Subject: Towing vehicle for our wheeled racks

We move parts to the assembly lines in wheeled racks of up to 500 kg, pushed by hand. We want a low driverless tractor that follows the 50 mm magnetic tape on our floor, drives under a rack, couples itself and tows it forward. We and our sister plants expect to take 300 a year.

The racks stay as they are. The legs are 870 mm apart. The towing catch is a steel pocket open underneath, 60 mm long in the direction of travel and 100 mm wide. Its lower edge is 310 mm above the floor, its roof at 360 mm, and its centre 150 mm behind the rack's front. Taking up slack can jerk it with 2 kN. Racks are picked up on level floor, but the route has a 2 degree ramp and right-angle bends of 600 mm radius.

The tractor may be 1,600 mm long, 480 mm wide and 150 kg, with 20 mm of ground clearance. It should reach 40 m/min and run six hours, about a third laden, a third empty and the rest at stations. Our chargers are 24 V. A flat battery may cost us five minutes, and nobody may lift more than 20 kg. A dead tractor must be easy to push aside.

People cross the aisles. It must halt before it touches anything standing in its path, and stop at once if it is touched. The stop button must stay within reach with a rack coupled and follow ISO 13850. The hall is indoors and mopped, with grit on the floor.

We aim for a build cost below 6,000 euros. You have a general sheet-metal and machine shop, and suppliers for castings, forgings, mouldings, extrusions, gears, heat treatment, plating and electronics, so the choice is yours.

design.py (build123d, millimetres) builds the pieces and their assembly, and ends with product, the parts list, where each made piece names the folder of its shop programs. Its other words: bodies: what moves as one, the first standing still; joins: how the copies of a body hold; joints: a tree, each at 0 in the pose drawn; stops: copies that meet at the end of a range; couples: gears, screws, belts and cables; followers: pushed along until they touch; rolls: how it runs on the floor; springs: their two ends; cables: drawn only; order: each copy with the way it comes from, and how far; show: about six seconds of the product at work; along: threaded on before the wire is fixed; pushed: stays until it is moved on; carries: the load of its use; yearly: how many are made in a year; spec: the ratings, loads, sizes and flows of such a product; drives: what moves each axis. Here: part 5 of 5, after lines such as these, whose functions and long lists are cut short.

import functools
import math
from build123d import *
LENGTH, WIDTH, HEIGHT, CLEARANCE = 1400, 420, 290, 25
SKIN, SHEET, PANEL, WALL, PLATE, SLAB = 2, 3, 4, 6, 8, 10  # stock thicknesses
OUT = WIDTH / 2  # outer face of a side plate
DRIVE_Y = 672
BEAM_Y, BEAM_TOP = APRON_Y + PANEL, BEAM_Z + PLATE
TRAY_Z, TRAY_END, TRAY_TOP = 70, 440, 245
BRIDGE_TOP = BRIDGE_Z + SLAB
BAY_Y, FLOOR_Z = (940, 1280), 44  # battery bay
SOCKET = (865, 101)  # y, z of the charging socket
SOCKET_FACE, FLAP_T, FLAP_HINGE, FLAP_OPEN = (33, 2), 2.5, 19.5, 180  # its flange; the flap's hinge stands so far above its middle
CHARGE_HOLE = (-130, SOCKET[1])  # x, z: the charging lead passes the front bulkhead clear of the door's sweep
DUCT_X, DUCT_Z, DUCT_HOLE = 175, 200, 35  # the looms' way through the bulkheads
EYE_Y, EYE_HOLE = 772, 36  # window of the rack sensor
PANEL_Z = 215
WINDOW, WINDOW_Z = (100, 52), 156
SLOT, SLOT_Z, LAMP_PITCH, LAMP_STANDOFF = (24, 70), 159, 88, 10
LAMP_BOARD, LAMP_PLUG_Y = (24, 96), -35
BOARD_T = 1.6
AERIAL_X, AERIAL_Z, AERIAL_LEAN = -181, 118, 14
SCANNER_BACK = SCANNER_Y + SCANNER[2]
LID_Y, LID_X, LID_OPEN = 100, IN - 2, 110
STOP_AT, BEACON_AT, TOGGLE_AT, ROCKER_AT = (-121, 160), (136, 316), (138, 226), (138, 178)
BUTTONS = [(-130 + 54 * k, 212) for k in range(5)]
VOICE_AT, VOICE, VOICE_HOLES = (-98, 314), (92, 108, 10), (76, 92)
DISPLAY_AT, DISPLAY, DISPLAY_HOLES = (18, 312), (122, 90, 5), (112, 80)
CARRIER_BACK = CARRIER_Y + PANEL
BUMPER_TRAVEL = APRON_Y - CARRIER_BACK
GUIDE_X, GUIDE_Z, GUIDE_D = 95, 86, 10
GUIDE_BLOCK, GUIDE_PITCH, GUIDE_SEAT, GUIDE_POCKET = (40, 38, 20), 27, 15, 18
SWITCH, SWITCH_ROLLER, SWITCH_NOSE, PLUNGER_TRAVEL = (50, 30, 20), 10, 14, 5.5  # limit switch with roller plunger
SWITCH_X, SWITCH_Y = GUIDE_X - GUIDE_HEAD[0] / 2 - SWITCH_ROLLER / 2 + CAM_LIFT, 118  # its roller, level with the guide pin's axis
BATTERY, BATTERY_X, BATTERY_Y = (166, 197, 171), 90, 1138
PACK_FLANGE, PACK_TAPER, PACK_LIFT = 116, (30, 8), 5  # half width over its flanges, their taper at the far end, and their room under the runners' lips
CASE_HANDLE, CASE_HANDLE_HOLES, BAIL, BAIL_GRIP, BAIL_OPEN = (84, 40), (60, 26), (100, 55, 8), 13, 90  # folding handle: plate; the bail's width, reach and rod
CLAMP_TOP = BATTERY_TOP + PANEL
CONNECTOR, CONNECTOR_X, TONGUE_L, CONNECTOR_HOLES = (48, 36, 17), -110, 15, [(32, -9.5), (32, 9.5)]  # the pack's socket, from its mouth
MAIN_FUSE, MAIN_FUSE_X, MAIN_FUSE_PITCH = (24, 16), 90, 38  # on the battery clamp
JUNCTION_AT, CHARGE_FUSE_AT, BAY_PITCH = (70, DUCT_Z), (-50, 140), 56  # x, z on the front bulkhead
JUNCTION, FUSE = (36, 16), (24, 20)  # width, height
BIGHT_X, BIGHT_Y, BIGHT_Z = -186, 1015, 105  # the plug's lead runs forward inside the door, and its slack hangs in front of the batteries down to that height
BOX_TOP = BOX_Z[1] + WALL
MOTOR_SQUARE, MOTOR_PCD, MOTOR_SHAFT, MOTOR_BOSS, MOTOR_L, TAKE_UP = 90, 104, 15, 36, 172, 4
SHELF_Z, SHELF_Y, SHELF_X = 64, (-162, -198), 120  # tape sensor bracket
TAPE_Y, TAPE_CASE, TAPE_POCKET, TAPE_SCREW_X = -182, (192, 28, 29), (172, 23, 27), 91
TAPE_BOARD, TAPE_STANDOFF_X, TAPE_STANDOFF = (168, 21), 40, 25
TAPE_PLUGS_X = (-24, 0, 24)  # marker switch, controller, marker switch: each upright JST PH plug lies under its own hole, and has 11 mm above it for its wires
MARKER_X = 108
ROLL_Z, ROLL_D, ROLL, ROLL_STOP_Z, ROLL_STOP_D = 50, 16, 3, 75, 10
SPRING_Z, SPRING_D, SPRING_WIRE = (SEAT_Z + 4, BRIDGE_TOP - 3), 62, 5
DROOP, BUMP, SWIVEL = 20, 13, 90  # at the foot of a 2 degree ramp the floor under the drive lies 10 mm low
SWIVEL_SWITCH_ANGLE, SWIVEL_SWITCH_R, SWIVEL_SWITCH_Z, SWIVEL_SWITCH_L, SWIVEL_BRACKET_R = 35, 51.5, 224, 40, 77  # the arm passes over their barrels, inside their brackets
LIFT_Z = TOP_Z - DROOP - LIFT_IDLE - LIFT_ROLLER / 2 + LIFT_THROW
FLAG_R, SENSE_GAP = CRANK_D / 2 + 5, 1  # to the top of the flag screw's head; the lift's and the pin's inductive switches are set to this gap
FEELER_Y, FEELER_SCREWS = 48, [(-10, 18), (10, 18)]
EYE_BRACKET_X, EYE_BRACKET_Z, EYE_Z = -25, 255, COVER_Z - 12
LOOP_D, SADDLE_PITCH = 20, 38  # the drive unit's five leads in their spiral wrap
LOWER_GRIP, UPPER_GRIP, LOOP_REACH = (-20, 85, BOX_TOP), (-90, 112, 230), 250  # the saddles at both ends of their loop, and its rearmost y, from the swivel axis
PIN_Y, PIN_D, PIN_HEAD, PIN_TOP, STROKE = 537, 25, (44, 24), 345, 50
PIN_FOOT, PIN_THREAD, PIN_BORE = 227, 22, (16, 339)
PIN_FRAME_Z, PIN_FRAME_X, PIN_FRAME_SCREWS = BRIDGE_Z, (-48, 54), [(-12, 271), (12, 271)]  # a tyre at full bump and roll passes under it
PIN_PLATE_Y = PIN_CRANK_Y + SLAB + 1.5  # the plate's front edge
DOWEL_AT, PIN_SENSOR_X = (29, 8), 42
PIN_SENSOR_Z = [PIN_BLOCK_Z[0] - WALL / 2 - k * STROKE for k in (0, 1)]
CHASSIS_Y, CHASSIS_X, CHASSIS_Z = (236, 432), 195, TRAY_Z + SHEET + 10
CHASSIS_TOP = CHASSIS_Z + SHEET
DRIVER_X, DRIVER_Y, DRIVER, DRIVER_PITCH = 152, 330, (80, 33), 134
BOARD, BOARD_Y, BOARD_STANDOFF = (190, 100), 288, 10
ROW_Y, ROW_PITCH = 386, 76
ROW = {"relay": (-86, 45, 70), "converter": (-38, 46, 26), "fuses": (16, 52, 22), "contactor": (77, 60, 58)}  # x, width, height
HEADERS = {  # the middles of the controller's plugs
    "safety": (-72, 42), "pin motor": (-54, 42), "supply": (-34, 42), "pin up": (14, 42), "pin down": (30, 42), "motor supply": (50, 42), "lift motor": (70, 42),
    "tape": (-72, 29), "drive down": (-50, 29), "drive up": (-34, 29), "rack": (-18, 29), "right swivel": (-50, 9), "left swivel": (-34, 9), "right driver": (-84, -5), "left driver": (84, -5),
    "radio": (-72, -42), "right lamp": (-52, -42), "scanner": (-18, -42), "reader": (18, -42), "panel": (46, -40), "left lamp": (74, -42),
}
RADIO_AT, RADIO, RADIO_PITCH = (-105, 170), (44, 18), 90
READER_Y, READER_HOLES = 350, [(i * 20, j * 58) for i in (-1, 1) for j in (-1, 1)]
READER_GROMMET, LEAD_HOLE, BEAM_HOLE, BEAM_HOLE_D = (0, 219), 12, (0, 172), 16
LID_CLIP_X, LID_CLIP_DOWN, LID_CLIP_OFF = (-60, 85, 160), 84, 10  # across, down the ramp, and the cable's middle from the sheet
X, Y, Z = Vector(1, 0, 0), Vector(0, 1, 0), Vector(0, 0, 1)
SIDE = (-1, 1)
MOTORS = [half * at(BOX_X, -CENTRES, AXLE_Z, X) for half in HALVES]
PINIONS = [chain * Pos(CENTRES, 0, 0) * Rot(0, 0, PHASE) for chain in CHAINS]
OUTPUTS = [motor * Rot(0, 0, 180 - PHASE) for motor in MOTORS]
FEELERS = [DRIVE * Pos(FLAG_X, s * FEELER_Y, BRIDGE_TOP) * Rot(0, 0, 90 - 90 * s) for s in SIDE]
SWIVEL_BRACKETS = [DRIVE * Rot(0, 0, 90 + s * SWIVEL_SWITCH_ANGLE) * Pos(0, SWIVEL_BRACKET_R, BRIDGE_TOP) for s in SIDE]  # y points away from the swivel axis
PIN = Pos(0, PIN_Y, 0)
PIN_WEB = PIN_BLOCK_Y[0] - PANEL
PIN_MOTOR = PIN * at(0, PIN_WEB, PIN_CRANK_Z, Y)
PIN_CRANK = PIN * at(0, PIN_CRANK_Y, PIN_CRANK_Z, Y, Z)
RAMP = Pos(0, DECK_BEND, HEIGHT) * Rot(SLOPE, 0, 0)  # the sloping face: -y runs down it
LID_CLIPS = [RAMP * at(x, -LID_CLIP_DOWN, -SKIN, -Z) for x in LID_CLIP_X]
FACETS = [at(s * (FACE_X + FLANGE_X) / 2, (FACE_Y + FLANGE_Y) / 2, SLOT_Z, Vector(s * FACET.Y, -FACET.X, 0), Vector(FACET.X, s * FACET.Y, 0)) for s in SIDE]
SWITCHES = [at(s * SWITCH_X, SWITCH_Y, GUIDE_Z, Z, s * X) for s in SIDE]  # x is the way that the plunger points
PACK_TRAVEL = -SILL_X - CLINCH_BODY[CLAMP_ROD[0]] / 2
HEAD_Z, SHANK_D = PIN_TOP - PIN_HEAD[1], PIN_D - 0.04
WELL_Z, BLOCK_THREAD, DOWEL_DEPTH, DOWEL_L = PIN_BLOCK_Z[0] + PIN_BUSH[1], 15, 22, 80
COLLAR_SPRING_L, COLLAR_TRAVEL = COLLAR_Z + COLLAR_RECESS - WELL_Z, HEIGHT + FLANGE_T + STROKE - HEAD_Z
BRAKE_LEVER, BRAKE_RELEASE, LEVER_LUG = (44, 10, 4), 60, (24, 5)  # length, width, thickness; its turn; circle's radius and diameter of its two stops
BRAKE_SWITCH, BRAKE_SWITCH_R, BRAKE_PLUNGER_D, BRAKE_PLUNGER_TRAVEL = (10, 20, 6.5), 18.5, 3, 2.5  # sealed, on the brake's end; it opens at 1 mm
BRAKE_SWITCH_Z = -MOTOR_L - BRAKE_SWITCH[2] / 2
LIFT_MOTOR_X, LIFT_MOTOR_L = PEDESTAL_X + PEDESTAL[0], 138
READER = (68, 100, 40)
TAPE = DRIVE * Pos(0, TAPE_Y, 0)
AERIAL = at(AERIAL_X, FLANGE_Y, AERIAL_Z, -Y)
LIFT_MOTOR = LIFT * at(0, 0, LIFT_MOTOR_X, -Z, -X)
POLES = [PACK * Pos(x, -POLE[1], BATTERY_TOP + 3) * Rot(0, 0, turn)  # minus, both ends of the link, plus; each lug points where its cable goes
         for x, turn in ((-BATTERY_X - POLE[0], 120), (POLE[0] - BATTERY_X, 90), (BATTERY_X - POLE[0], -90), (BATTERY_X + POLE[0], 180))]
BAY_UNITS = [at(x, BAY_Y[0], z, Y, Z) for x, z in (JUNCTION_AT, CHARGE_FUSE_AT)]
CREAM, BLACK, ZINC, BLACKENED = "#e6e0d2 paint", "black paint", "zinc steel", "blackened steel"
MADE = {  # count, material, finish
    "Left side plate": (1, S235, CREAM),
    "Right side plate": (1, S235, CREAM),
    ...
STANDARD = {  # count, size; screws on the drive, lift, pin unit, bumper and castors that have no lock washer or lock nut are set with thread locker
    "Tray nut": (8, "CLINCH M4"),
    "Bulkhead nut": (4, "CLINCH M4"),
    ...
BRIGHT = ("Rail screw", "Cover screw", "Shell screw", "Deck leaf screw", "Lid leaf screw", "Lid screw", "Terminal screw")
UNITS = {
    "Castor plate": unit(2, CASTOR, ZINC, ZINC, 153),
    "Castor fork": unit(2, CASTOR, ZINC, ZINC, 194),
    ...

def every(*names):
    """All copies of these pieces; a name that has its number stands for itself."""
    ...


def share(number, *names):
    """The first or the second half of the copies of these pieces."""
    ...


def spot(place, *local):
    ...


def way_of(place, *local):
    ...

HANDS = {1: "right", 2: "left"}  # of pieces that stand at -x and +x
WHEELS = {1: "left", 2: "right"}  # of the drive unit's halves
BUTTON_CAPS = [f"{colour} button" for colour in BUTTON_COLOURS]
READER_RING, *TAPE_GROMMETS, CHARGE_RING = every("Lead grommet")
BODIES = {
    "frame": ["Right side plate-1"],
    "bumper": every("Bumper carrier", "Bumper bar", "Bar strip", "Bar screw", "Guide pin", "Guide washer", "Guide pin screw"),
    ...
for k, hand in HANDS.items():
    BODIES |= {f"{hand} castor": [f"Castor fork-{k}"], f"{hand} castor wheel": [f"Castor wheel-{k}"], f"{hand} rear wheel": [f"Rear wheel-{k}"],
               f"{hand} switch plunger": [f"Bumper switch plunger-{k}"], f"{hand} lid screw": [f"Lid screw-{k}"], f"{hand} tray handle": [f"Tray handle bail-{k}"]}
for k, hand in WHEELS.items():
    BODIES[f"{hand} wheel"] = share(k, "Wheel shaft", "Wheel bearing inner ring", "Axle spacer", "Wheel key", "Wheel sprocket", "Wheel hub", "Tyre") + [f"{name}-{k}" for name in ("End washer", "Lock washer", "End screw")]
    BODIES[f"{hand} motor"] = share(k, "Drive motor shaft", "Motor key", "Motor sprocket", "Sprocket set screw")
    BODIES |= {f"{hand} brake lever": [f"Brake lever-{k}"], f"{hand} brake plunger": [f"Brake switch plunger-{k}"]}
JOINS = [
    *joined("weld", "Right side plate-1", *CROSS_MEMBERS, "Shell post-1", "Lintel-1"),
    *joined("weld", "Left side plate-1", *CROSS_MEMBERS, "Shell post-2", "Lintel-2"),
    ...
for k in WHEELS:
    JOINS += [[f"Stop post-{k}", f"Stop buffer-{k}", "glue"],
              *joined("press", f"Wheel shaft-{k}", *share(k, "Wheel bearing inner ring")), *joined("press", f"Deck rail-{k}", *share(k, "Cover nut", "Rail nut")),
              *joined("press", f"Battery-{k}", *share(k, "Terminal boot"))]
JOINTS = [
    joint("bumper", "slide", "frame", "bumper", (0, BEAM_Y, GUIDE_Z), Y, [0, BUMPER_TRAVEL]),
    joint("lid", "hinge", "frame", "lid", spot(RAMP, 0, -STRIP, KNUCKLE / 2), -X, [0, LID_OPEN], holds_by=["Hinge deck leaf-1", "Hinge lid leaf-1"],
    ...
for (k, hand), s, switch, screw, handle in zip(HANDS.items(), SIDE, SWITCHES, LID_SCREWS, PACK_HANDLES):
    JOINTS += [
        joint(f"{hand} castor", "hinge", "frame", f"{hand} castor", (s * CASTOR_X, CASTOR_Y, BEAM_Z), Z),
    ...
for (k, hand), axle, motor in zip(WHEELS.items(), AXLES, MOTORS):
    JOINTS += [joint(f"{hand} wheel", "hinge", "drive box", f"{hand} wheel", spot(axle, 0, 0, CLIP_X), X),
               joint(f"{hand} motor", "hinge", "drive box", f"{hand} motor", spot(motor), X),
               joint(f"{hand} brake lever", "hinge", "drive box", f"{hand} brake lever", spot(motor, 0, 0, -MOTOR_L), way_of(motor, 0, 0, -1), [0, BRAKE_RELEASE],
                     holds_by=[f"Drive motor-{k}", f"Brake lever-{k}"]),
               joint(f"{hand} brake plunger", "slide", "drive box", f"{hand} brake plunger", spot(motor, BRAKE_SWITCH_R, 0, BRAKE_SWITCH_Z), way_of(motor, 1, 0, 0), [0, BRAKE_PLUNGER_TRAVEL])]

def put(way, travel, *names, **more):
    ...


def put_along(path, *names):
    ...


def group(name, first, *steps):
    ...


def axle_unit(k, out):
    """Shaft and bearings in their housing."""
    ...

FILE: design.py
def motor_unit(k):
    """The gear motor as it is sold, with its key."""
    sold = share(k, "Drive motor", "Drive motor shaft", "Brake lever", "Brake switch", "Brake switch plunger")
    return {"group": f"motor {k}", "steps": [{"put": sold}, put(way_of(OUTPUTS[k - 1], 1, 0, 0), 20, f"Motor key-{k}")]}


def drive_half(k, out):
    return [put(out, 70, f"@axle {k}"), put(out, 30, *share(k, "Housing screw")), put(out, 70, f"Wheel sprocket-{k}"),
            put(-out, 60, f"@motor {k}"), put(out, 30, *share(k, "Motor washer")), put(out, 30, *share(k, "Motor screw")),
            put(out, 40, f"Motor sprocket-{k}"), put(way_of(PINIONS[k - 1], 1, 0, 0), 20, f"Sprocket set screw-{k}"),
            {"put": [f"Chain-{k}"], "in_place": "threaded"}]


def guard_and_wheel(k, out):
    return [put(out, 80, f"Chain guard-{k}"), put(Z, 20, *share(k, "Guard screw")), put(out, 50, f"Wheel hub-{k}", f"Tyre-{k}"), put(out, 20, f"End washer-{k}"), put(out, 20, f"Lock washer-{k}"), put(out, 30, f"End screw-{k}")]


def feeler(name, k, bracket, way, travel):
    """An M8 switch between its two nuts, in its bracket."""
    return group(f"{name.lower()} {k}", f"{bracket}-{k}", put(way, travel, f"{name}-{k}"), put(-way, travel - 10, f"{name} nut-{2 * k - 1}"), put(way, 30, f"{name} nut-{2 * k}"))


def tray_handle(k, out):
    return [put(-out, 15, *share(k, "Tray handle nut")), put(out, 30, f"Tray handle-{k}", f"Tray handle bail-{k}"), put(out, 20, *share(k, "Tray handle screw"))]


def lamp(k):
    inside = way_of(FACETS[k - 1], 0, 0, -1)
    return [put(way_of(FACETS[k - 1], 0, 0, 1), 20, *share(k, "Lamp standoff")), put(inside, 20, f"Lamp lens-{k}"), put(inside, 15, f"Lamp board-{k}"), put(inside, 12, *share(k, "Lamp screw"))]


OFF_RAMP = Vector(way_of(RAMP, 0, 0, 1))
ORDER = [
    group("tray", "Nose tray", put(-Z, 15, *share(1, "Tray nut")), put(Z, 15, *share(2, "Tray nut"))),
    group("bulkhead", "Front bulkhead", put(-Y, 15, "Bulkhead nut")),
    # the body is welded on its side, standing in the left plate's slots; a fixture holds the untabbed pieces and the right plate
    {"put": ["Left side plate-1"]},
    put(-X, 60, "Castor beam", "Front deck", "Bridge", "Battery floor", "Wheel plate", "Shell post-2"),
    put(-X, WIDTH, "Apron", "@tray", "@bulkhead", "Rear bulkhead", "Rear wall"),
    put(-X, 60, "Right side plate"),
    put(Z, 120, "Lintel", "Shell post-1"),
    # underside
    put(-Z, 100, "Guide block"), put(-Z, 40, "Guide block screw"), put(Y, 70, "Guide pin"),
    put(-Z, 100, "Bumper switch", "Bumper switch plunger"), put(-Z, 30, "Switch screw"),
    put(-Z, 110, "Castor plate", "Castor fork", "Castor wheel", "Rear wheel bracket", "Rear wheel"), put(-Z, 14, "Castor bolt"),
    put(-Z, 60, "Tag reader"), put(-Z, 20, "Reader screw"), put(Z, 20, READER_RING, "Beam grommet"), put(Y, 15, "Duct grommet", CHARGE_RING),
    put(-Z, 80, "Ballast spacer"), put(-Z, 60, "Ballast"), put(Z, 60, "Ballast screw"),
    # tow pin
    group("pin drive", "Pin frame", put(-Y, 30, "Pin motor", "Pin motor shaft"), put(Y, 20, "Pin motor screw"), put(Y, 20, "Pin crank"),
          put(way_of(PIN_CRANK, 0, 1, 0), 20, "Crank set screw"), put(Y, 20, "Roller spacer"), put(Y, 20, "Pin roller inner ring", "Pin roller outer ring"), put(Y, 25, "Roller screw"),
          put(-Y, 40, "Pin switch"), put(-Y, 40, "Pin switch nut")),
    group("pin spring", "Spring plate", put(Z, 20, "Spring rod"), put(-Z, 20, "Rod screw"), put(Z, 110, "Pin spring")),
    group("pin unit", "Pin block", put(Z, 60, "Pin bush"), put(-Z, 40, "Pin dowel"), put(Z, 50, "Collar spring"), put(Z, 20, "Pin collar"), put(Z, 80, "Tow pin"), put(-Z, 70, "Pin plate"), put(-Z, 20, "Pin nut"),
          put(-Y, 90, "@pin drive"), put(-Y, 30, "Pin frame screw"), put(-Z, 170, "@pin spring"), put(-Z, 20, "Spring plate screw")),
    put(-Z, 330, "@pin unit"), put(Z, 70, "Deck flange"), put(Z, 30, "Flange screw"),
    # guide and lift
    group("guide", "Spring guide", put(-Z, 40, "Guide bush-1"), put(Z, 40, "Guide bush-2")),
    put(Z, 170, "@guide"), put(Z, 30, "Guide screw"),
    {"group": "lift motor", "steps": [{"put": every("Lift motor", "Lift motor shaft")}, put(Y, 20, "Lift key")]},
    # no press force passes the balls: the first bearing goes in by its outer ring; a sleeve in the open seat backs its inner ring while the crank goes in;
    # then, with the crank's face and the pedestal both on the press's table, a flat ring punch takes the second bearing in by both rings at once
    group("lift", "Lift pedestal", put(X, 45, *share(1, "Crank bearing outer ring", "Crank bearing inner ring")), put(-X, 50, "Lift crank"), put(X, 35, "Bearing spacer"),
          put(X, 20, *share(2, "Crank bearing outer ring", "Crank bearing inner ring")),
          put(X, 50, "@lift motor"), put(-X, 80, "Lift motor screw"), put(Y, 30, "Flag screw"), put(-X, 30, "Lift roller stud", "Lift roller")),
    put(Z, 120, "@lift"), put(-Z, 30, "Pedestal screw"),
    # drive unit
    axle_unit(1, X), axle_unit(2, -X), motor_unit(1), motor_unit(2),
    group("tape sensor", "Sensor bracket", put(Z, 30, "Tape standoff", *TAPE_GROMMETS), put(-Z, 20, "Tape board"), put(-Z, 15, "Tape board screw"), put(-Z, 30, "Sensor case"),
          put(Z, 20, "Sensor case screw"), put(-Z, 60, "Marker switch"), put(-Z, 30, "Marker nut-1", "Marker nut-2"), put(Z, 30, "Marker nut-3", "Marker nut-4")),
    group("yoke", "Main shaft", put(Y, 20, "Roll bush-1"), put(-Y, 20, "Roll bush-2")),
    group("drive unit", "Box top", put(-Z, 30, "Box cross plate"), put(-Z, 110, "Box side"),
          put(-Z, 240, "@yoke"), put(Y, 100, "Roll pin"), put(Y, 15, "Roll pin circlip-1"), put(-Y, 15, "Roll pin circlip-2"), put(Y, 40, "Roll stop pin-1"), put(-Y, 40, "Roll stop pin-2"),
          *drive_half(1, X), *drive_half(2, -X), *guard_and_wheel(1, X), *guard_and_wheel(2, -X),
          put(Z, 30, "Loop saddle-1"), put(-Y, 60, "@tape sensor"), put(Z, 20, "Sensor bracket screw", *share(1, "Saddle screw")),
          put(Z, 190, "Thrust bearing shaft washer", "Thrust bearing housing washer"), put(Z, 180, "Spring seat"), put(Z, 170, "Drive spring")),
    group("top plate", "Top plate", put(-Z, 20, "Swivel vane"), put(-Z, 20, "Vane screw")),
    put(-Z, 260, "@drive unit"), put(Z, 90, "@top plate"), put(Z, 20, "End washer-3"), put(Z, 20, "Lock washer-3"), put(Z, 30, "End screw-3"),
    put(Z, 110, "Stop post"), put(Z, 60, "Stop buffer"), put(Z, 100, "Stop post screw"),
    *[feeler("Lift switch", k, "Switch bracket", s * Y, 40) for k, s in zip(HANDS, SIDE)],
    *[feeler("Swivel switch", k, "Swivel bracket", Vector(way_of(bracket, 0, 1, 0)), 50) for k, bracket in zip(HANDS, SWIVEL_BRACKETS)],
    put(Z, 110, "@lift switch 1", "@lift switch 2", "@swivel switch 1", "@swivel switch 2"),
    group("rack sensor", "Eye bracket", put(Z, 50, "Rack sensor"), put(-Z, 30, "Rack sensor nut-1"), put(Z, 30, "Rack sensor nut-2")),
    put(Z, 110, "@rack sensor", "Loom clip", "Loop bracket"), put(Z, 110, "Bridge bracket screw", "Swivel bracket screw", "Clip screw", "Loop bracket screw"),
    put(Z, 60, "Loop saddle-2"), put(Z, 60, *share(2, "Saddle screw")),
    # nose
    group("scanner", "Scanner bracket", put(-Y, 30, "Obstacle sensor"), put(Y, 20, "Scanner screw")),
    put(Z, 120, "@scanner", "Radio modem", "Plate standoff"), put(Z, 20, "Scanner bracket screw", "Radio screw"),
    group("electrics", "Electrical plate", put(-Z, 20, "Board standoff", "Module nut"), put(Z, 30, "Controller board", "Motor driver", "Safety relay", "Converter", "Fuse block", "Contactor"),
          put(Z, 20, "Board screw", "Module screw")),
    put_along([30 * Z, -12 * Y, 200 * Z], "@electrics"), put(Z, 20, "Plate screw"),
    group("nose", "Nose shell", put(Z, 20, "Nose cap"), put(-Z, 15, "Cap nut"), put(Y, 20, "Scanner window"), *lamp(1), *lamp(2),
          put(Y, 20, "Aerial jack"), put(-Y, 20, "Aerial washer"), put(-Y, 20, "Aerial nut")),
    put(-Y, 100, "@nose"), put(-Y, 20, "Shell screw"), put(-Y, 20, "Aerial"),
    put(-Y, 60, "Bumper spring"), put(-Y, 50, "Bumper carrier"), put(-Y, 20, "Guide washer"), put(-Y, 20, "Guide pin screw"), put(-Y, 20, "Bumper bar"), put(-Y, 30, "Bar strip"), put(-Y, 30, "Bar screw"),
    group("lid", "Control lid", put(-OFF_RAMP, 15, "Lid nut", "Lid clip"), put(OFF_RAMP, 20, "Hinge deck leaf", "Hinge lid leaf"), put(OFF_RAMP, 20, "Lid leaf screw"),
          put(Z, 40, "Handle", "Display", "Display glass", "Voice unit", "Main switch", "Beacon", "Stop button collar", "Stop button head", "Button bezel", *BUTTON_CAPS),
          put(-Z, 25, "Handle screw", "Panel unit screw", "Beacon nut", "Stop button contacts", "Button contacts", "Lift toggle"), put(Z, 20, "Toggle nut")),
    put(Z, 130, "@lid"), put(OFF_RAMP, 20, "Deck leaf screw"), put(Z, 20, "Lid screw"),
    # battery bay
    put(-X, 40, "Charging socket", "Socket flap"), put(X, 40, "Socket nut"),
    put(Y, 40, "Junction block", "Charge fuse"), put(Y, 20, "Bay screw"),
    put(Z, 40, "Tray runner", "Tray stop", "Door stop"), put(Z, 50, "Runner screw", "Tray stop screw"), put(-Z, 20, "Magnetic catch"), put(-Z, 20, "Catch screw"),
    group("battery pack", "Battery tray", put(-Z, 15, "Rod nut"), *tray_handle(1, -X), *tray_handle(2, X), put(Z, 20, "Clamp rod"), put(Z, 200, "Rod jam nut"),
          put(Z, 200, "Battery"), put(Z, 40, "Battery clamp"), put(Z, 30, "Clamp nut", "Cable lug", "Main fuse", "Battery socket"),
          put(Z, 30, "Terminal screw", "Main fuse screw", "Battery socket screw"), put(Z, 20, "Terminal boot")),
    put_along([(10 - PACK_TRAVEL) * X, (PACK_LIFT - 1) * Z, (PACK_TRAVEL - 10 - WIDTH) * X], "@battery pack"), put(Z, 20, "Tray lock"), put(-X, 110, "Battery plug"),
    group("door", "Battery door", put(-X, 30, "Flush pull"), put(-Z, 15, "Pivot bush-1"), put(Z, 15, "Pivot bush-2")),
    put(-X, 50, "@door"), put_along([20 * Z, 70 * X, 250 * Z], "Pivot screw-1"), put_along([-20 * Z, 70 * X, 60 * Z], "Pivot screw-2"),
    # deck
    *[group(f"rail {k}", f"Deck rail-{k}", put(-Z, 15, *share(k, "Cover nut")), put(-s * X, 15, *share(k, "Rail nut"))) for k, s in zip(HANDS, SIDE)],
    put(Z, 60, "@rail 1", "@rail 2"), put(-X, 20, *share(1, "Rail screw")), put(X, 20, *share(2, "Rail screw")),
    group("drive cover", "Drive cover", put(-Z, 15, "Eye window")),
    put(Z, 30, "@drive cover", "Rear cover"), put(Z, 20, "Cover screw"),
]


# ================================================================ harness
def lead(d, colour, *way):
    """A cable through these corners, each rounded to 3.5 diameters. A body's name says what carries the corners after it.

    Where the body changes, the cable hangs free from one grip to the next."""
    runs = [("frame", [])]
    for item in way:
        if isinstance(item, str):
            runs.append((item, []))
        else:
            runs[-1][1].append(Vector(*item))
    points = []
    for body, turns in runs:
        ways = [(q - p).normalized() for p, q in zip(turns, turns[1:])]
        points += [(body, turns[0], ways[0])] if turns else []
        for p, a, b in zip(turns[1:], ways, ways[1:]):
            back = 3.5 * d * math.tan(math.radians(a.get_angle(b)) / 2)
            points += [(body, p - a * back, a), (body, p + b * back, b)] if back > 0.5 else [(body, p, a)]
        points += [(body, turns[-1], ways[-1])] if turns else []
    return {"d": d, "finish": f"{colour} plastic", "through": [[body, [round(v, 2) for v in p], [round(v, 3) for v in heading]] for body, p, heading in points]}


def level(point, z):
    return (point[0], point[1], z)


def rise(terminal, z):
    return [terminal, level(terminal, z)]


def drop(terminal, z):
    return [level(terminal, z), terminal]


def jumper(d, colour, start, end, z, body="frame"):
    """From one upright terminal to another, across at that height."""
    return lead(d, colour, body, *rise(start, z), *drop(end, z))


def terminal(x, y, z, pitch, height, end):
    """The top of a module's front (-1) or rear (1) terminals."""
    return (x, y + end * (pitch / 2 - 12), z + height + 8)


def driver(s, end, outward):
    return terminal(s * (DRIVER_X + outward), DRIVER_Y, CHASSIS_TOP, DRIVER_PITCH, DRIVER[1], end)


def module(name, end, across=0):
    return terminal(ROW[name][0] + across, ROW_Y, CHASSIS_TOP, ROW_PITCH, ROW[name][2], end)


def header(name):
    return (HEADERS[name][0], BOARD_Y + HEADERS[name][1], CHASSIS_Z + BOARD_STANDOFF + BOARD_T)


def lane(s, across, up, *stations):
    """One cable's place in the power (1) or the signal (-1) loom."""
    return [(s * DUCT_X + across, y, DUCT_Z + up) for y in stations]


def in_bay(start, end, y=995):
    """Between two terminals on the bulkhead, in front of the batteries."""
    return [start, (start[0], y, start[2]), (end[0], y, end[2]), end]


def on_drive(*points):
    return [(x, DRIVE_Y + y, z) for x, y, z in points]


def swivel_loop(across, up, z):
    """From the saddle on the drive box aft, up behind the bridge and forward through the saddle on its bracket, then out past the swivel switches and down to that height.

    Between the saddles 400 mm of wrapped leads hang free, and the saddles are never more than 230 mm apart: at either lock, lifted or dropped, the loop
    keeps a radius of 40 mm and stays off spring and tyres. The points between them only give its shape straight ahead."""
    (x0, y0, z0), (x1, y1, z1) = LOWER_GRIP, UPPER_GRIP
    x0, x1, z0, z1, apex = x0 + across, x1 + across, z0 + LOOP_D / 2 + up, z1 + LOOP_D / 2 - up, LOOP_REACH - up
    return [*on_drive((x0, y0 - 40, z0), (x0, y0 + 45, z0)), "frame", *on_drive(((x0 + x1) / 2, apex, (z0 + z1) / 2), (x1, apex, z1), (x1, y1 - 40, z1), (LOOP_X + across, 10, z))]


LOOP_X, LOOP_Z, CONTACTS_Z = UPPER_GRIP[0] - 28, BOX_TOP + LOOP_D / 2 + 2.5, PANEL_Z - SKIN - 45
LUGS = [spot(pole, 0, -24, 4) for pole in POLES]
PACK_LEAD_Z = CLAMP_TOP + CONNECTOR[2] / 2
JUNCTION_POLES, CHARGE_POLES = [[spot(place, 0, s * (BAY_PITCH / 2 - 12), size[1] + 8) for s in SIDE] for place, size in zip(BAY_UNITS, (JUNCTION, FUSE))]
JUNCTION_FOOT = (JUNCTION_AT[0] + 6, BAY_Y[0] + 9, JUNCTION_AT[1] - JUNCTION[0] / 2)
RADIO_POLES = [(RADIO_AT[0] + s * (RADIO_PITCH / 2 - 12), RADIO_AT[1], BEAM_TOP + RADIO[1] + 8) for s in SIDE]
MOTOR_LEADS = [[spot(motor, 0, 0, -MOTOR_L - out) for out in (12, 48)] for motor in MOTORS]
BRAKE_LEADS = [rise(spot(motor, BRAKE_SWITCH_R + BRAKE_SWITCH[0] / 2, BRAKE_SWITCH[1] / 2, BRAKE_SWITCH_Z), LOOP_Z - 8) for motor in MOTORS]
SWIVEL_LEADS = [[spot(bracket, 0, SWIVEL_SWITCH_R + SWIVEL_SWITCH_L + 6 - SWIVEL_BRACKET_R + out, SWIVEL_SWITCH_Z - BRIDGE_TOP) for out in (0, 10)] for bracket in SWIVEL_BRACKETS]
LIFT_LEAD = [spot(LIFT_MOTOR, -LIFT_MOTOR_L - out, 10, -28) for out in (0, 26)]
FEELER_LEADS = [[spot(feeler, 0, FLAG_R + SENSE_GAP + 36 - FEELER_Y + out, LIFT_Z - BRIDGE_TOP) for out in (0, 13)] for feeler in FEELERS]
UP_LEAD, DOWN_LEAD = FEELER_LEADS  # with the wheels on the floor the flag points aft, at the second switch
PIN_LEADS = [[spot(PIN, PIN_SENSOR_X, PIN_PLATE_Y - SENSE_GAP - out, z) for out in (36, 48)] for z in PIN_SENSOR_Z]
TAPE_PLUGS = [spot(TAPE, x, 0, SHELF_Z + SHEET - TAPE_STANDOFF) for x in TAPE_PLUGS_X]
DISPLAY_BACK = (*DISPLAY_AT, PANEL_Z - 24)


def clipped(k, *along):
    """Points in line with one of the lid's clips."""
    return [spot(LID_CLIPS[k], x, 0, LID_CLIP_OFF) for x in along]


def on_clamp(*points):
    return [(x, BATTERY_Y + y, PACK_LEAD_Z) for x, y in points]


def on_display(x, y):
    return (DISPLAY_BACK[0] + x, DISPLAY_BACK[1] + y, DISPLAY_BACK[2])


CABLES = [
    # battery rail; a two-core cable is drawn as one, also where only its live core goes through a fuse or the contactor
    lead(7, "black", "battery pack", LUGS[1], LUGS[2]),
    lead(7, "red", "battery pack", LUGS[3], *on_clamp((LUGS[3][0], 0), (MAIN_FUSE_X + MAIN_FUSE[0] / 2, 0))),
    lead(7, "red", "battery pack", *on_clamp((MAIN_FUSE_X - MAIN_FUSE[0] / 2, 0), (45, 0), (15, 12), (CONNECTOR_X + CONNECTOR[0], 12))),
    lead(7, "black", "battery pack", LUGS[0], spot(POLES[0], 0, -36, 4), *on_clamp((-25, -59), (-25, -9), (CONNECTOR_X + CONNECTOR[0], -9))),
    # the plug's lead is fine-stranded; its bight pays out as the pack is drawn to its stop with the plug in
    lead(11, "black", "battery plug", *on_clamp((CONNECTOR_X + TONGUE_L - CONNECTOR[0], 0), (BIGHT_X, 0), (BIGHT_X, -45)),
         "frame", *on_clamp((BIGHT_X, -80)), *drop((BIGHT_X, BIGHT_Y, BIGHT_Z), PACK_LEAD_Z), (JUNCTION_POLES[0][0], BIGHT_Y, BIGHT_Z), *in_bay(*[JUNCTION_POLES[0]] * 2, BIGHT_Y)[2:]),
    lead(11, "black", *rise(JUNCTION_FOOT, 115), (DUCT_X + 6, 985, 115), *lane(1, 6, -3, 985, 385), *drop(module("fuses", 1, 14), 197)),
    lead(7, "black", (30 - OUT, *SOCKET), (CHARGE_HOLE[0], *SOCKET), *in_bay((CHARGE_HOLE[0], *SOCKET), CHARGE_POLES[0])[1:]),
    lead(7, "black", *in_bay(CHARGE_POLES[1], (20, 0, CHARGE_FUSE_AT[1]))[:3], *drop((JUNCTION_FOOT[0] - 18, *JUNCTION_FOOT[1:]), CHARGE_FUSE_AT[1])),
    # drive rails
    jumper(7, "red", module("fuses", -1, 2), module("contactor", -1, -8), 178),
    jumper(7, "red", module("fuses", -1, -8), module("contactor", -1, 2), 187),
    jumper(7, "red", module("contactor", -1, 20), driver(1, 1, 30), 178),
    jumper(7, "red", module("contactor", 1, -22), driver(-1, 1, -32), 178),
    lead(9, "black", "drive box", *MOTOR_LEADS[0], level(MOTOR_LEADS[0][1], LOOP_Z), *on_drive((-64, -70, LOOP_Z), (-64, 0, LOOP_Z)), *swivel_loop(-4.7, 2.5, 224),
         (LOOP_X - 4.7, 576, 224), *lane(1, -6.5, 5, 576), *drop(driver(1, 1, DUCT_X - DRIVER_X - 6.5), DUCT_Z + 5)),
    lead(9, "black", "drive box", *MOTOR_LEADS[1], level(MOTOR_LEADS[1][1], LOOP_Z), *on_drive((50, LOWER_GRIP[1] - 40, LOOP_Z)), *swivel_loop(4.7, 2.5, 212),
         (LOOP_X + 4.7, 576, 212), (120, 576, 212), *lane(1, -6.5, -5, 576, 398), (120, 398, 212), *drop(driver(-1, 1, -12), 212)),
    # lift and pin rail
    jumper(5, "red", module("relay", -1, 17), header("motor supply"), 183),
    lead(6, "black", *LIFT_LEAD, *lane(1, 4, 7.5, LIFT_LEAD[1][1], 372), *drop(header("lift motor"), 180)),
    lead(5, "black", spot(PIN_MOTOR, -100, 0, -16.5), spot(PIN_MOTOR, -125, 0, -16.5), *lane(-1, 0, 8, PIN_Y + PIN_WEB - 16.5, 365), *drop(header("pin motor"), 166)),
    # control and logic rails
    jumper(4, "red", module("fuses", -1, -20), module("converter", 1), 140),
    jumper(5, "red", module("fuses", 1, -18), module("relay", 1, 17), 183),
    jumper(4, "red", module("converter", -1), header("supply"), 140),
    jumper(3, "blue", module("relay", -1, 9), header("safety"), 177),
    *[jumper(5, "grey", header(f"{hand} driver"), driver(s, -1, -25), 148) for hand, s in zip(HANDS.values(), SIDE)],
    # sensors
    lead(4.5, "grey", "drive box", *rise(TAPE_PLUGS[1], LOOP_Z + 4), *on_drive((48, -70, LOOP_Z), (48, 24, LOOP_Z - 8)), *swivel_loop(0, -5.5, 240),
         *lane(-1, 5, 6, 600, 400), *drop(header("tape"), 158)),
    *[jumper(2.5, "grey", spot(TAPE, s * MARKER_X, 0, SHELF_Z - TAPE_CASE[2] + 46), TAPE_PLUGS[1 + s], 95, "drive box") for s in SIDE],
    lead(3, "grey", *UP_LEAD, (-120, *UP_LEAD[1][1:]), *lane(-1, 0, -6, UP_LEAD[1][1], 390), *drop(header("drive up"), 138)),
    lead(3, "grey", *DOWN_LEAD, *lane(-1, 6, -6, DOWN_LEAD[1][1], 405), *drop(header("drive down"), 146)),
    lead(3, "grey", *SWIVEL_LEADS[0], (-105, 735, 208), *lane(-1, -3, 2, 735, 380), *drop(header("right swivel"), 150)),
    lead(3, "grey", *SWIVEL_LEADS[1], (-100, 600, 197), *lane(-1, 1, -10, 600, 395), *drop(header("left swivel"), 138)),
    lead(4, "grey", *rise((0, EYE_Y, EYE_Z - 51), DUCT_Z), (0, EYE_Y - 28, DUCT_Z), *lane(-1, -6, 0, EYE_Y - 28, 375), *drop(header("rack"), 131)),
    lead(3, "grey", *PIN_LEADS[0], *lane(1, -2, 11, PIN_LEADS[0][1][1], 426), (HEADERS["pin up"][0], 426, 205), *drop(header("pin up"), 160)),
    lead(3, "grey", *PIN_LEADS[1], *lane(1, -0.5, -11, PIN_LEADS[1][1][1], 426), (HEADERS["pin down"][0], 426, 186), *drop(header("pin down"), 154)),
    lead(5, "grey", (2, SCANNER_BACK + 10, WINDOW_Z), (2, SCANNER_BACK + 35, WINDOW_Z), *drop(header("scanner"), 150)),
    lead(4.5, "grey", (0, READER_Y - READER[1] / 2 - 20, TRAY_Z - 15), (*READER_GROMMET, TRAY_Z - 15), (*READER_GROMMET, 125), *drop(header("reader"), 125)),
    jumper(4, "grey", header("radio"), RADIO_POLES[1], 146),
    lead(3, "black", *rise(RADIO_POLES[0], 143), (AERIAL_X, 135, 143), (AERIAL_X, 135, AERIAL_Z), spot(AERIAL, 0, 0, -14)),
    *[lead(3, "grey", *[spot(facet, 0, LAMP_PLUG_Y, -LAMP_STANDOFF - BOARD_T - out) for out in (0, 25)], (s * 62, 135, 138), *drop(header(f"{hand} lamp"), 138))
      for facet, hand, s in zip(FACETS, HANDS.values(), SIDE)],
    # stop circuit
    *[lead(4, "yellow", spot(switch, -SWITCH_NOSE - SWITCH[0], 0, 0), (s * 3, SWITCH_Y, GUIDE_Z), (BEAM_HOLE[0] + s * 3, BEAM_HOLE[1], 79), (BEAM_HOLE[0] + s * 3, BEAM_HOLE[1], 134),
           (module("relay", -1)[0] + s * 3 - 2, 335, 180), *drop(module("relay", -1, s * 3 - 2), 180)) for switch, s in zip(SWITCHES, SIDE)],
    lead(4, "yellow", (-3, SCANNER_BACK + 10, WINDOW_Z), (-3, SCANNER_BACK + 30, WINDOW_Z), (-45, 262, 158), (module("relay", -1)[0] - 12, 335, 180), *drop(module("relay", -1, -12), 180)),
    lead(3, "yellow", "drive box", *BRAKE_LEADS[0], *on_drive((-52, -50, LOOP_Z - 8), (-52, 24, LOOP_Z - 8)), *swivel_loop(-5.5, -5.5, 243), *lane(-1, 2, -3, 540, 426), *drop(module("relay", 1, -18), DUCT_Z - 3)),
    lead(3, "yellow", "drive box", *BRAKE_LEADS[1], *on_drive((40, LOWER_GRIP[1] - 33, LOOP_Z - 8)), *swivel_loop(5.5, -5.5, 243), *lane(-1, 7, -9, 555, 402), *drop(module("relay", 1, -14.5), DUCT_Z - 9)),
    lead(4, "yellow", (30 - OUT, SOCKET[0] - 6, SOCKET[1]), (50 - OUT, SOCKET[0] - 6, SOCKET[1]), *lane(-1, -5, -3, SOCKET[0] - 6, 396), *drop(module("relay", 1, -4), DUCT_Z - 3)),
    jumper(4, "blue", module("relay", 1, 9), module("contactor", 1, -6), 189),

    jumper(4, "blue", module("relay", -1, -18), driver(-1, -1, -10), 180),
    lead(4, "blue", *rise(module("relay", 1, 2), 185), (-40, 392, 203), (100, 384, 203), *drop(driver(1, 1, -25), 190)),
    # over the lid's hinge
    lead(4, "yellow", *rise(module("relay", 1, -10), 232), (-70, 420, 226), "lid", *clipped(1, -8, 20), (105, 376, 203), (105, 250, 203), (STOP_AT[0] - 40, 250, 203), (STOP_AT[0] - 40, STOP_AT[1], 150), *drop((*STOP_AT, CONTACTS_Z), 150)),
    lead(4, "red", *rise(module("fuses", 1), 232), (35, 424, 226), "lid", *clipped(2, -8, 20), (180, 360, 204), (180, ROCKER_AT[1], 170), *drop((*ROCKER_AT, PANEL_Z - 26), 170)),
    lead(7, "grey", *rise(header("panel"), 135), (110, 330, 160), (110, 424, 165), (110, 424, 236), (76, 424, 228), "lid", *clipped(0, 8, -25), (-85, 356, 172), *drop(on_display(-38, 18), 162)),
    # on the lid: sheathed cables of two to four cores; they are branches of the panel cable, which fans out behind the display
    jumper(4, "grey", on_display(-44, -10), (*VOICE_AT, PANEL_Z - 26), 174, "lid"),
    jumper(4, "grey", on_display(44, 4), (*BEACON_AT, PANEL_Z - 14), 176, "lid"),
    jumper(4, "grey", on_display(44, -26), (*TOGGLE_AT, PANEL_Z - SKIN - 14), 176, "lid"),
    *[jumper(4, "grey", on_display(-30 + 14 * k, -28), (x, y + 10, CONTACTS_Z), 153, "lid") for k, (x, y) in enumerate(BUTTONS)],
]


product = {
    "name": "Magnetic-tape tunnel tractor with tow pin",
    "yearly": 300,
    "pieces": {
        **{name: {"folder": name.lower().replace(" ", "_"), "material": material, "finish": finish} for name, (_, material, finish) in MADE.items()},
        **{name: {"bought": size, **({"finish": ZINC} if name in BRIGHT else {})} for name, (_, size) in STANDARD.items()},
        **{name: entry for name, (_, entry) in UNITS.items()},
    },
    "bodies": BODIES,
    "joins": JOINS,
    "joints": JOINTS,
    "stops": [
        {"joint": "bumper", "at": 0, "between": ["Guide pin-1", "Guide block-1"]},
        {"joint": "bumper", "at": BUMPER_TRAVEL, "between": ["Bumper carrier-1", "Apron-1"]},
        {"joint": "lid", "at": LID_OPEN, "between": ["Hinge lid leaf-1", "Front deck-1"]},
        {"joint": "door", "at": 0, "between": ["Battery door-1", "Magnetic catch-1"]},
        {"joint": "door", "at": 90, "between": ["Battery door-1", "Door stop-1"]},
        {"joint": "battery pack", "at": 0, "between": ["Battery tray-1", "Left side plate-1"]},
        {"joint": "battery pack", "at": PACK_TRAVEL, "between": ["Rod nut-1", "Tray stop-1"]},
        *[{"joint": f"{hand} tray handle", "at": end, "between": [f"Tray handle bail-{k}", other]} for k, hand in HANDS.items() for end, other in ((0, "Battery tray-1"), (BAIL_OPEN, f"Tray handle-{k}"))],
        *[{"joint": "socket flap", "at": end, "between": ["Socket flap-1", other]} for end, other in ((0, "Charging socket-1"), (FLAP_OPEN, "Right side plate-1"))],
        {"joint": "drive unit.slide", "at": -DROOP, "between": ["Top plate-1", "Spring guide-1"]},
        {"joint": "drive unit.turn", "at": SWIVEL, "between": ["Top plate-1", "Stop buffer-1"]},
        {"joint": "drive unit.turn", "at": -SWIVEL, "between": ["Top plate-1", "Stop buffer-2"]},
        *[{"joint": "drive roll", "at": s * ROLL, "between": ["Box cross plate-1", "Roll stop pin-1"]} for s in SIDE],
        {"joint": "tow pin", "at": 0, "between": ["Pin plate-1", "Pin block-1"]},
        {"joint": "pin collar", "at": 0, "between": ["Pin collar-1", "Deck flange-1"]},
        *[{"joint": f"{hand} brake lever", "at": end, "between": [f"Brake lever-{k}", f"Drive motor-{k}"]} for k, hand in WHEELS.items() for end in (0, BRAKE_RELEASE)],
        *[{"joint": f"{hand} brake plunger", "at": end, "between": [f"Brake switch plunger-{k}", f"Brake switch-{k}"]} for k, hand in WHEELS.items() for end in (0, BRAKE_PLUNGER_TRAVEL)],
        *[{"joint": f"{hand} switch plunger", "at": end, "between": [f"Bumper switch plunger-{k}", f"Bumper switch-{k}"]} for k, hand in HANDS.items() for end in (0, PLUNGER_TRAVEL)],
    ],
    "couples": [{"follows": f"{hand} motor", "drive": f"{hand} wheel", "between": [f"Motor sprocket-{k}", f"Wheel sprocket-{k}"], "belt": f"Chain-{k}"} for k, hand in WHEELS.items()],
    "followers": [
        {"joint": "tow pin", "between": ["Pin plate-1", "Pin roller outer ring-1"], "toward": 1},
        {"joint": "pin collar", "between": ["Pin collar-1", "Tow pin-1"], "toward": 1},
        {"joint": "drive unit.slide", "between": ["Top plate-1", "Lift roller-1"], "pushed": True},
        *[{"joint": f"{hand} switch plunger", "between": [f"Bumper switch plunger-{k}", f"Guide pin-{k}"], "toward": -1} for k, hand in HANDS.items()],
        *[{"joint": f"{hand} brake plunger", "between": [f"Brake switch plunger-{k}", f"Brake lever-{k}"], "toward": -1} for k, hand in WHEELS.items()],
    ],
    "springs": [
        {"copy": "Drive spring-1", "from": ["spring seat", [0, DRIVE_Y, SPRING_Z[0]]], "to": ["frame", [0, DRIVE_Y, SPRING_Z[1]]]},
        {"copy": "Pin spring-1", "from": ["frame", [0, PIN_Y, PIN_FRAME_Z]], "to": ["tow pin", [0, PIN_Y, PIN_BORE[1]]]},
        {"copy": "Collar spring-1", "from": ["frame", [0, PIN_Y, WELL_Z]], "to": ["pin collar", [0, PIN_Y, WELL_Z + COLLAR_SPRING_L]]},
        *[{"copy": f"Bumper spring-{k}", "from": ["bumper", [s * GUIDE_X, CARRIER_BACK, GUIDE_Z]], "to": ["frame", [s * GUIDE_X, BEAM_Y + GUIDE_POCKET, GUIDE_Z]]} for k, s in zip(HANDS, SIDE)],
    ],
    "rolls": {"along": [0, -1, 0], "wheels": [*[[f"{hand} wheel", f"Tyre-{k}"] for k, hand in WHEELS.items()],
                                              *[[f"{hand} {wheel.lower()}", f"{wheel}-{k}"] for wheel in ("Castor wheel", "Rear wheel") for k, hand in HANDS.items()]]},
    "drives": [
        *[{"joint": f"{hand} wheel", "by": [f"Drive motor-{k}", f"Drive motor shaft-{k}"], "rated": 16, "peak": 17.5, "speed": 600, "brake": True} for k, hand in WHEELS.items()],
        {"joint": "lift crank", "by": ["Lift motor-1", "Lift motor shaft-1"], "rated": 24, "peak": 36, "speed": 48},
        {"joint": "pin crank", "by": ["Pin motor-1", "Pin motor shaft-1"], "rated": 5, "peak": 7, "speed": 90},
    ],
    # Rails
    #   Battery, 24 V, 34 A at most: two 12 V blocks in series, through the pack's 40 A fuse, its plug and the junction block to the fuse block (6 mm2).
    #     The charging socket (10 A, for an 8 A charger) joins at the junction block through a 10 A fuse; its flap covers the contacts.
    #   Drives, 24 V, a 20 A fuse and a pole of the contactor for each motor driver (2.5 mm2): 11 A rated, limited to 12 A, so that the chain stays below the 500 N that the gearhead's shaft allows.
    #   Lift and pin, 24 V, 5 A fuse, through the safety relay's first group to the controller's two bridges (0.75 mm2); they move one at a time.
    #   Control, 24 V, 5 A fuse, through the main switch (0.75 mm2): safety relay, contactor coil, brakes and converter.
    #   Logic, 24 V, 2.5 A, from the converter: controller, sensors, lamps and panel. Controller and tape board each make their own 5 V.
    # Drives
    #   Each wheel motor, its Hall sensors and its brake (0.5 A): its motor driver, by a 9 mm cable through the swivel loop.
    #   Lift motor (1.7 A, 3.5 A peak) and pin motor (0.8 A, 1.9 A peak): a bridge each on the controller, by the 6 and 5 mm cables.
    # Inputs and outputs of the controller, each by its own plug (HEADERS)
    #   Tape board with both marker switches: it sends position and markers with a checksum, on an RS485 pair of its own in a screened cable through the swivel loop.
    #   Two swivel switches: once the drive is lowered, its wheels turn it toward the switch that is off until both are on; if both go off, the tractor stops, 15 degrees short of the posts.
    #   Two lift switches, two pin switches and rack sensor; tag reader, radio modem and display on RS485; buttons, toggle, beacon and voice unit by the panel cable; two lamp boards.
    #   Obstacle sensor: two inputs, and three outputs that choose its field at each tag. With all three open, as with a broken wire, it has the widest. The stop zones are
    #     towing: 1000 wide, past the rack's legs, and 0.7 m long, for the laden train needs 0.45 m from full speed; empty: 520 wide, 0.7 m;
    #     down the ramp: the same fields, at half speed (0.39 m/s) from a tag ahead of the descent;
    #     driving under a rack, between legs 870 apart: 520 wide, 0.3 m, at 0.25 m/s; left bend, right bend and station: cut to the path and 0.3 m long, at 0.4 m/s.
    # Stop circuit: four inputs of the safety relay that are closed while all is well (the yellow cables)
    #   With two channels each: the stop button; both bumper switches in series; the stop zone of the obstacle sensor's chosen field.
    #   The interlock: the switches of both brake levers and the charging socket's pilot contact, in series. It is open while a brake is freed by hand or a charger is plugged in.
    #   Each of them opens the second group (the blue cables): the contactor's coil, and both drivers' enable and brake supply, so the spring brakes close
    #   whatever the controller or a welded pole does. The contactor's mirror contact must have closed before the relay starts again.
    #   The obstacle sensor's input restarts by itself, the others by the white button.
    #   Only the stop button also opens the first group: with the bumper held in, the pin can still be lowered and the drive lifted.
    #   Without any power, the lever on each motor frees its brake; the tractor cannot drive again until both are back.
    "cables": CABLES,
    "order": ORDER,
    "show": [
        {"move": {"pin crank": 180, "roll": 400}, "seconds": 2},
        {"move": {"pin crank": 0}, "seconds": 2},
        {"move": {"roll": 900}, "seconds": 0.8},
        {"move": {"drive unit.turn": 50}, "seconds": 0.5},  # the swivel has no motor: the wheels' difference turns it
        {"move": {"drive unit.turn": 0}, "seconds": 0.5},
        {"move": {"lift crank": 180}, "seconds": 3.8},
    ],
    # the 500 kg rack stands on its own castors: the pin bears only the wheels' pull
    "carries": [{"on": ["Tow pin-1"], "newtons": 430, "way": [0, 1, 0]}],
    "spec": {
        "size": [LENGTH, WIDTH, None],
        "grams": 120000,
        "volts": 24,
        "run_hours": 6,  # 122 W on average from 770 Wh: a round is 35% laden (215 W), 35% empty (100 W) and 30% at stations (40 W); then the pack is changed
        "loads": [
            {"on": "Tow pin-1", "newtons": 2000, "way": [0, 1, 0], "at": [0, PIN_Y, HEAD_Z]},  # the rack's jerk as the pin takes up its slack
            {"joint": "drive unit.turn", "newton_metres": 70},  # the wheels slip against each other at a stop
        ],
    },
}
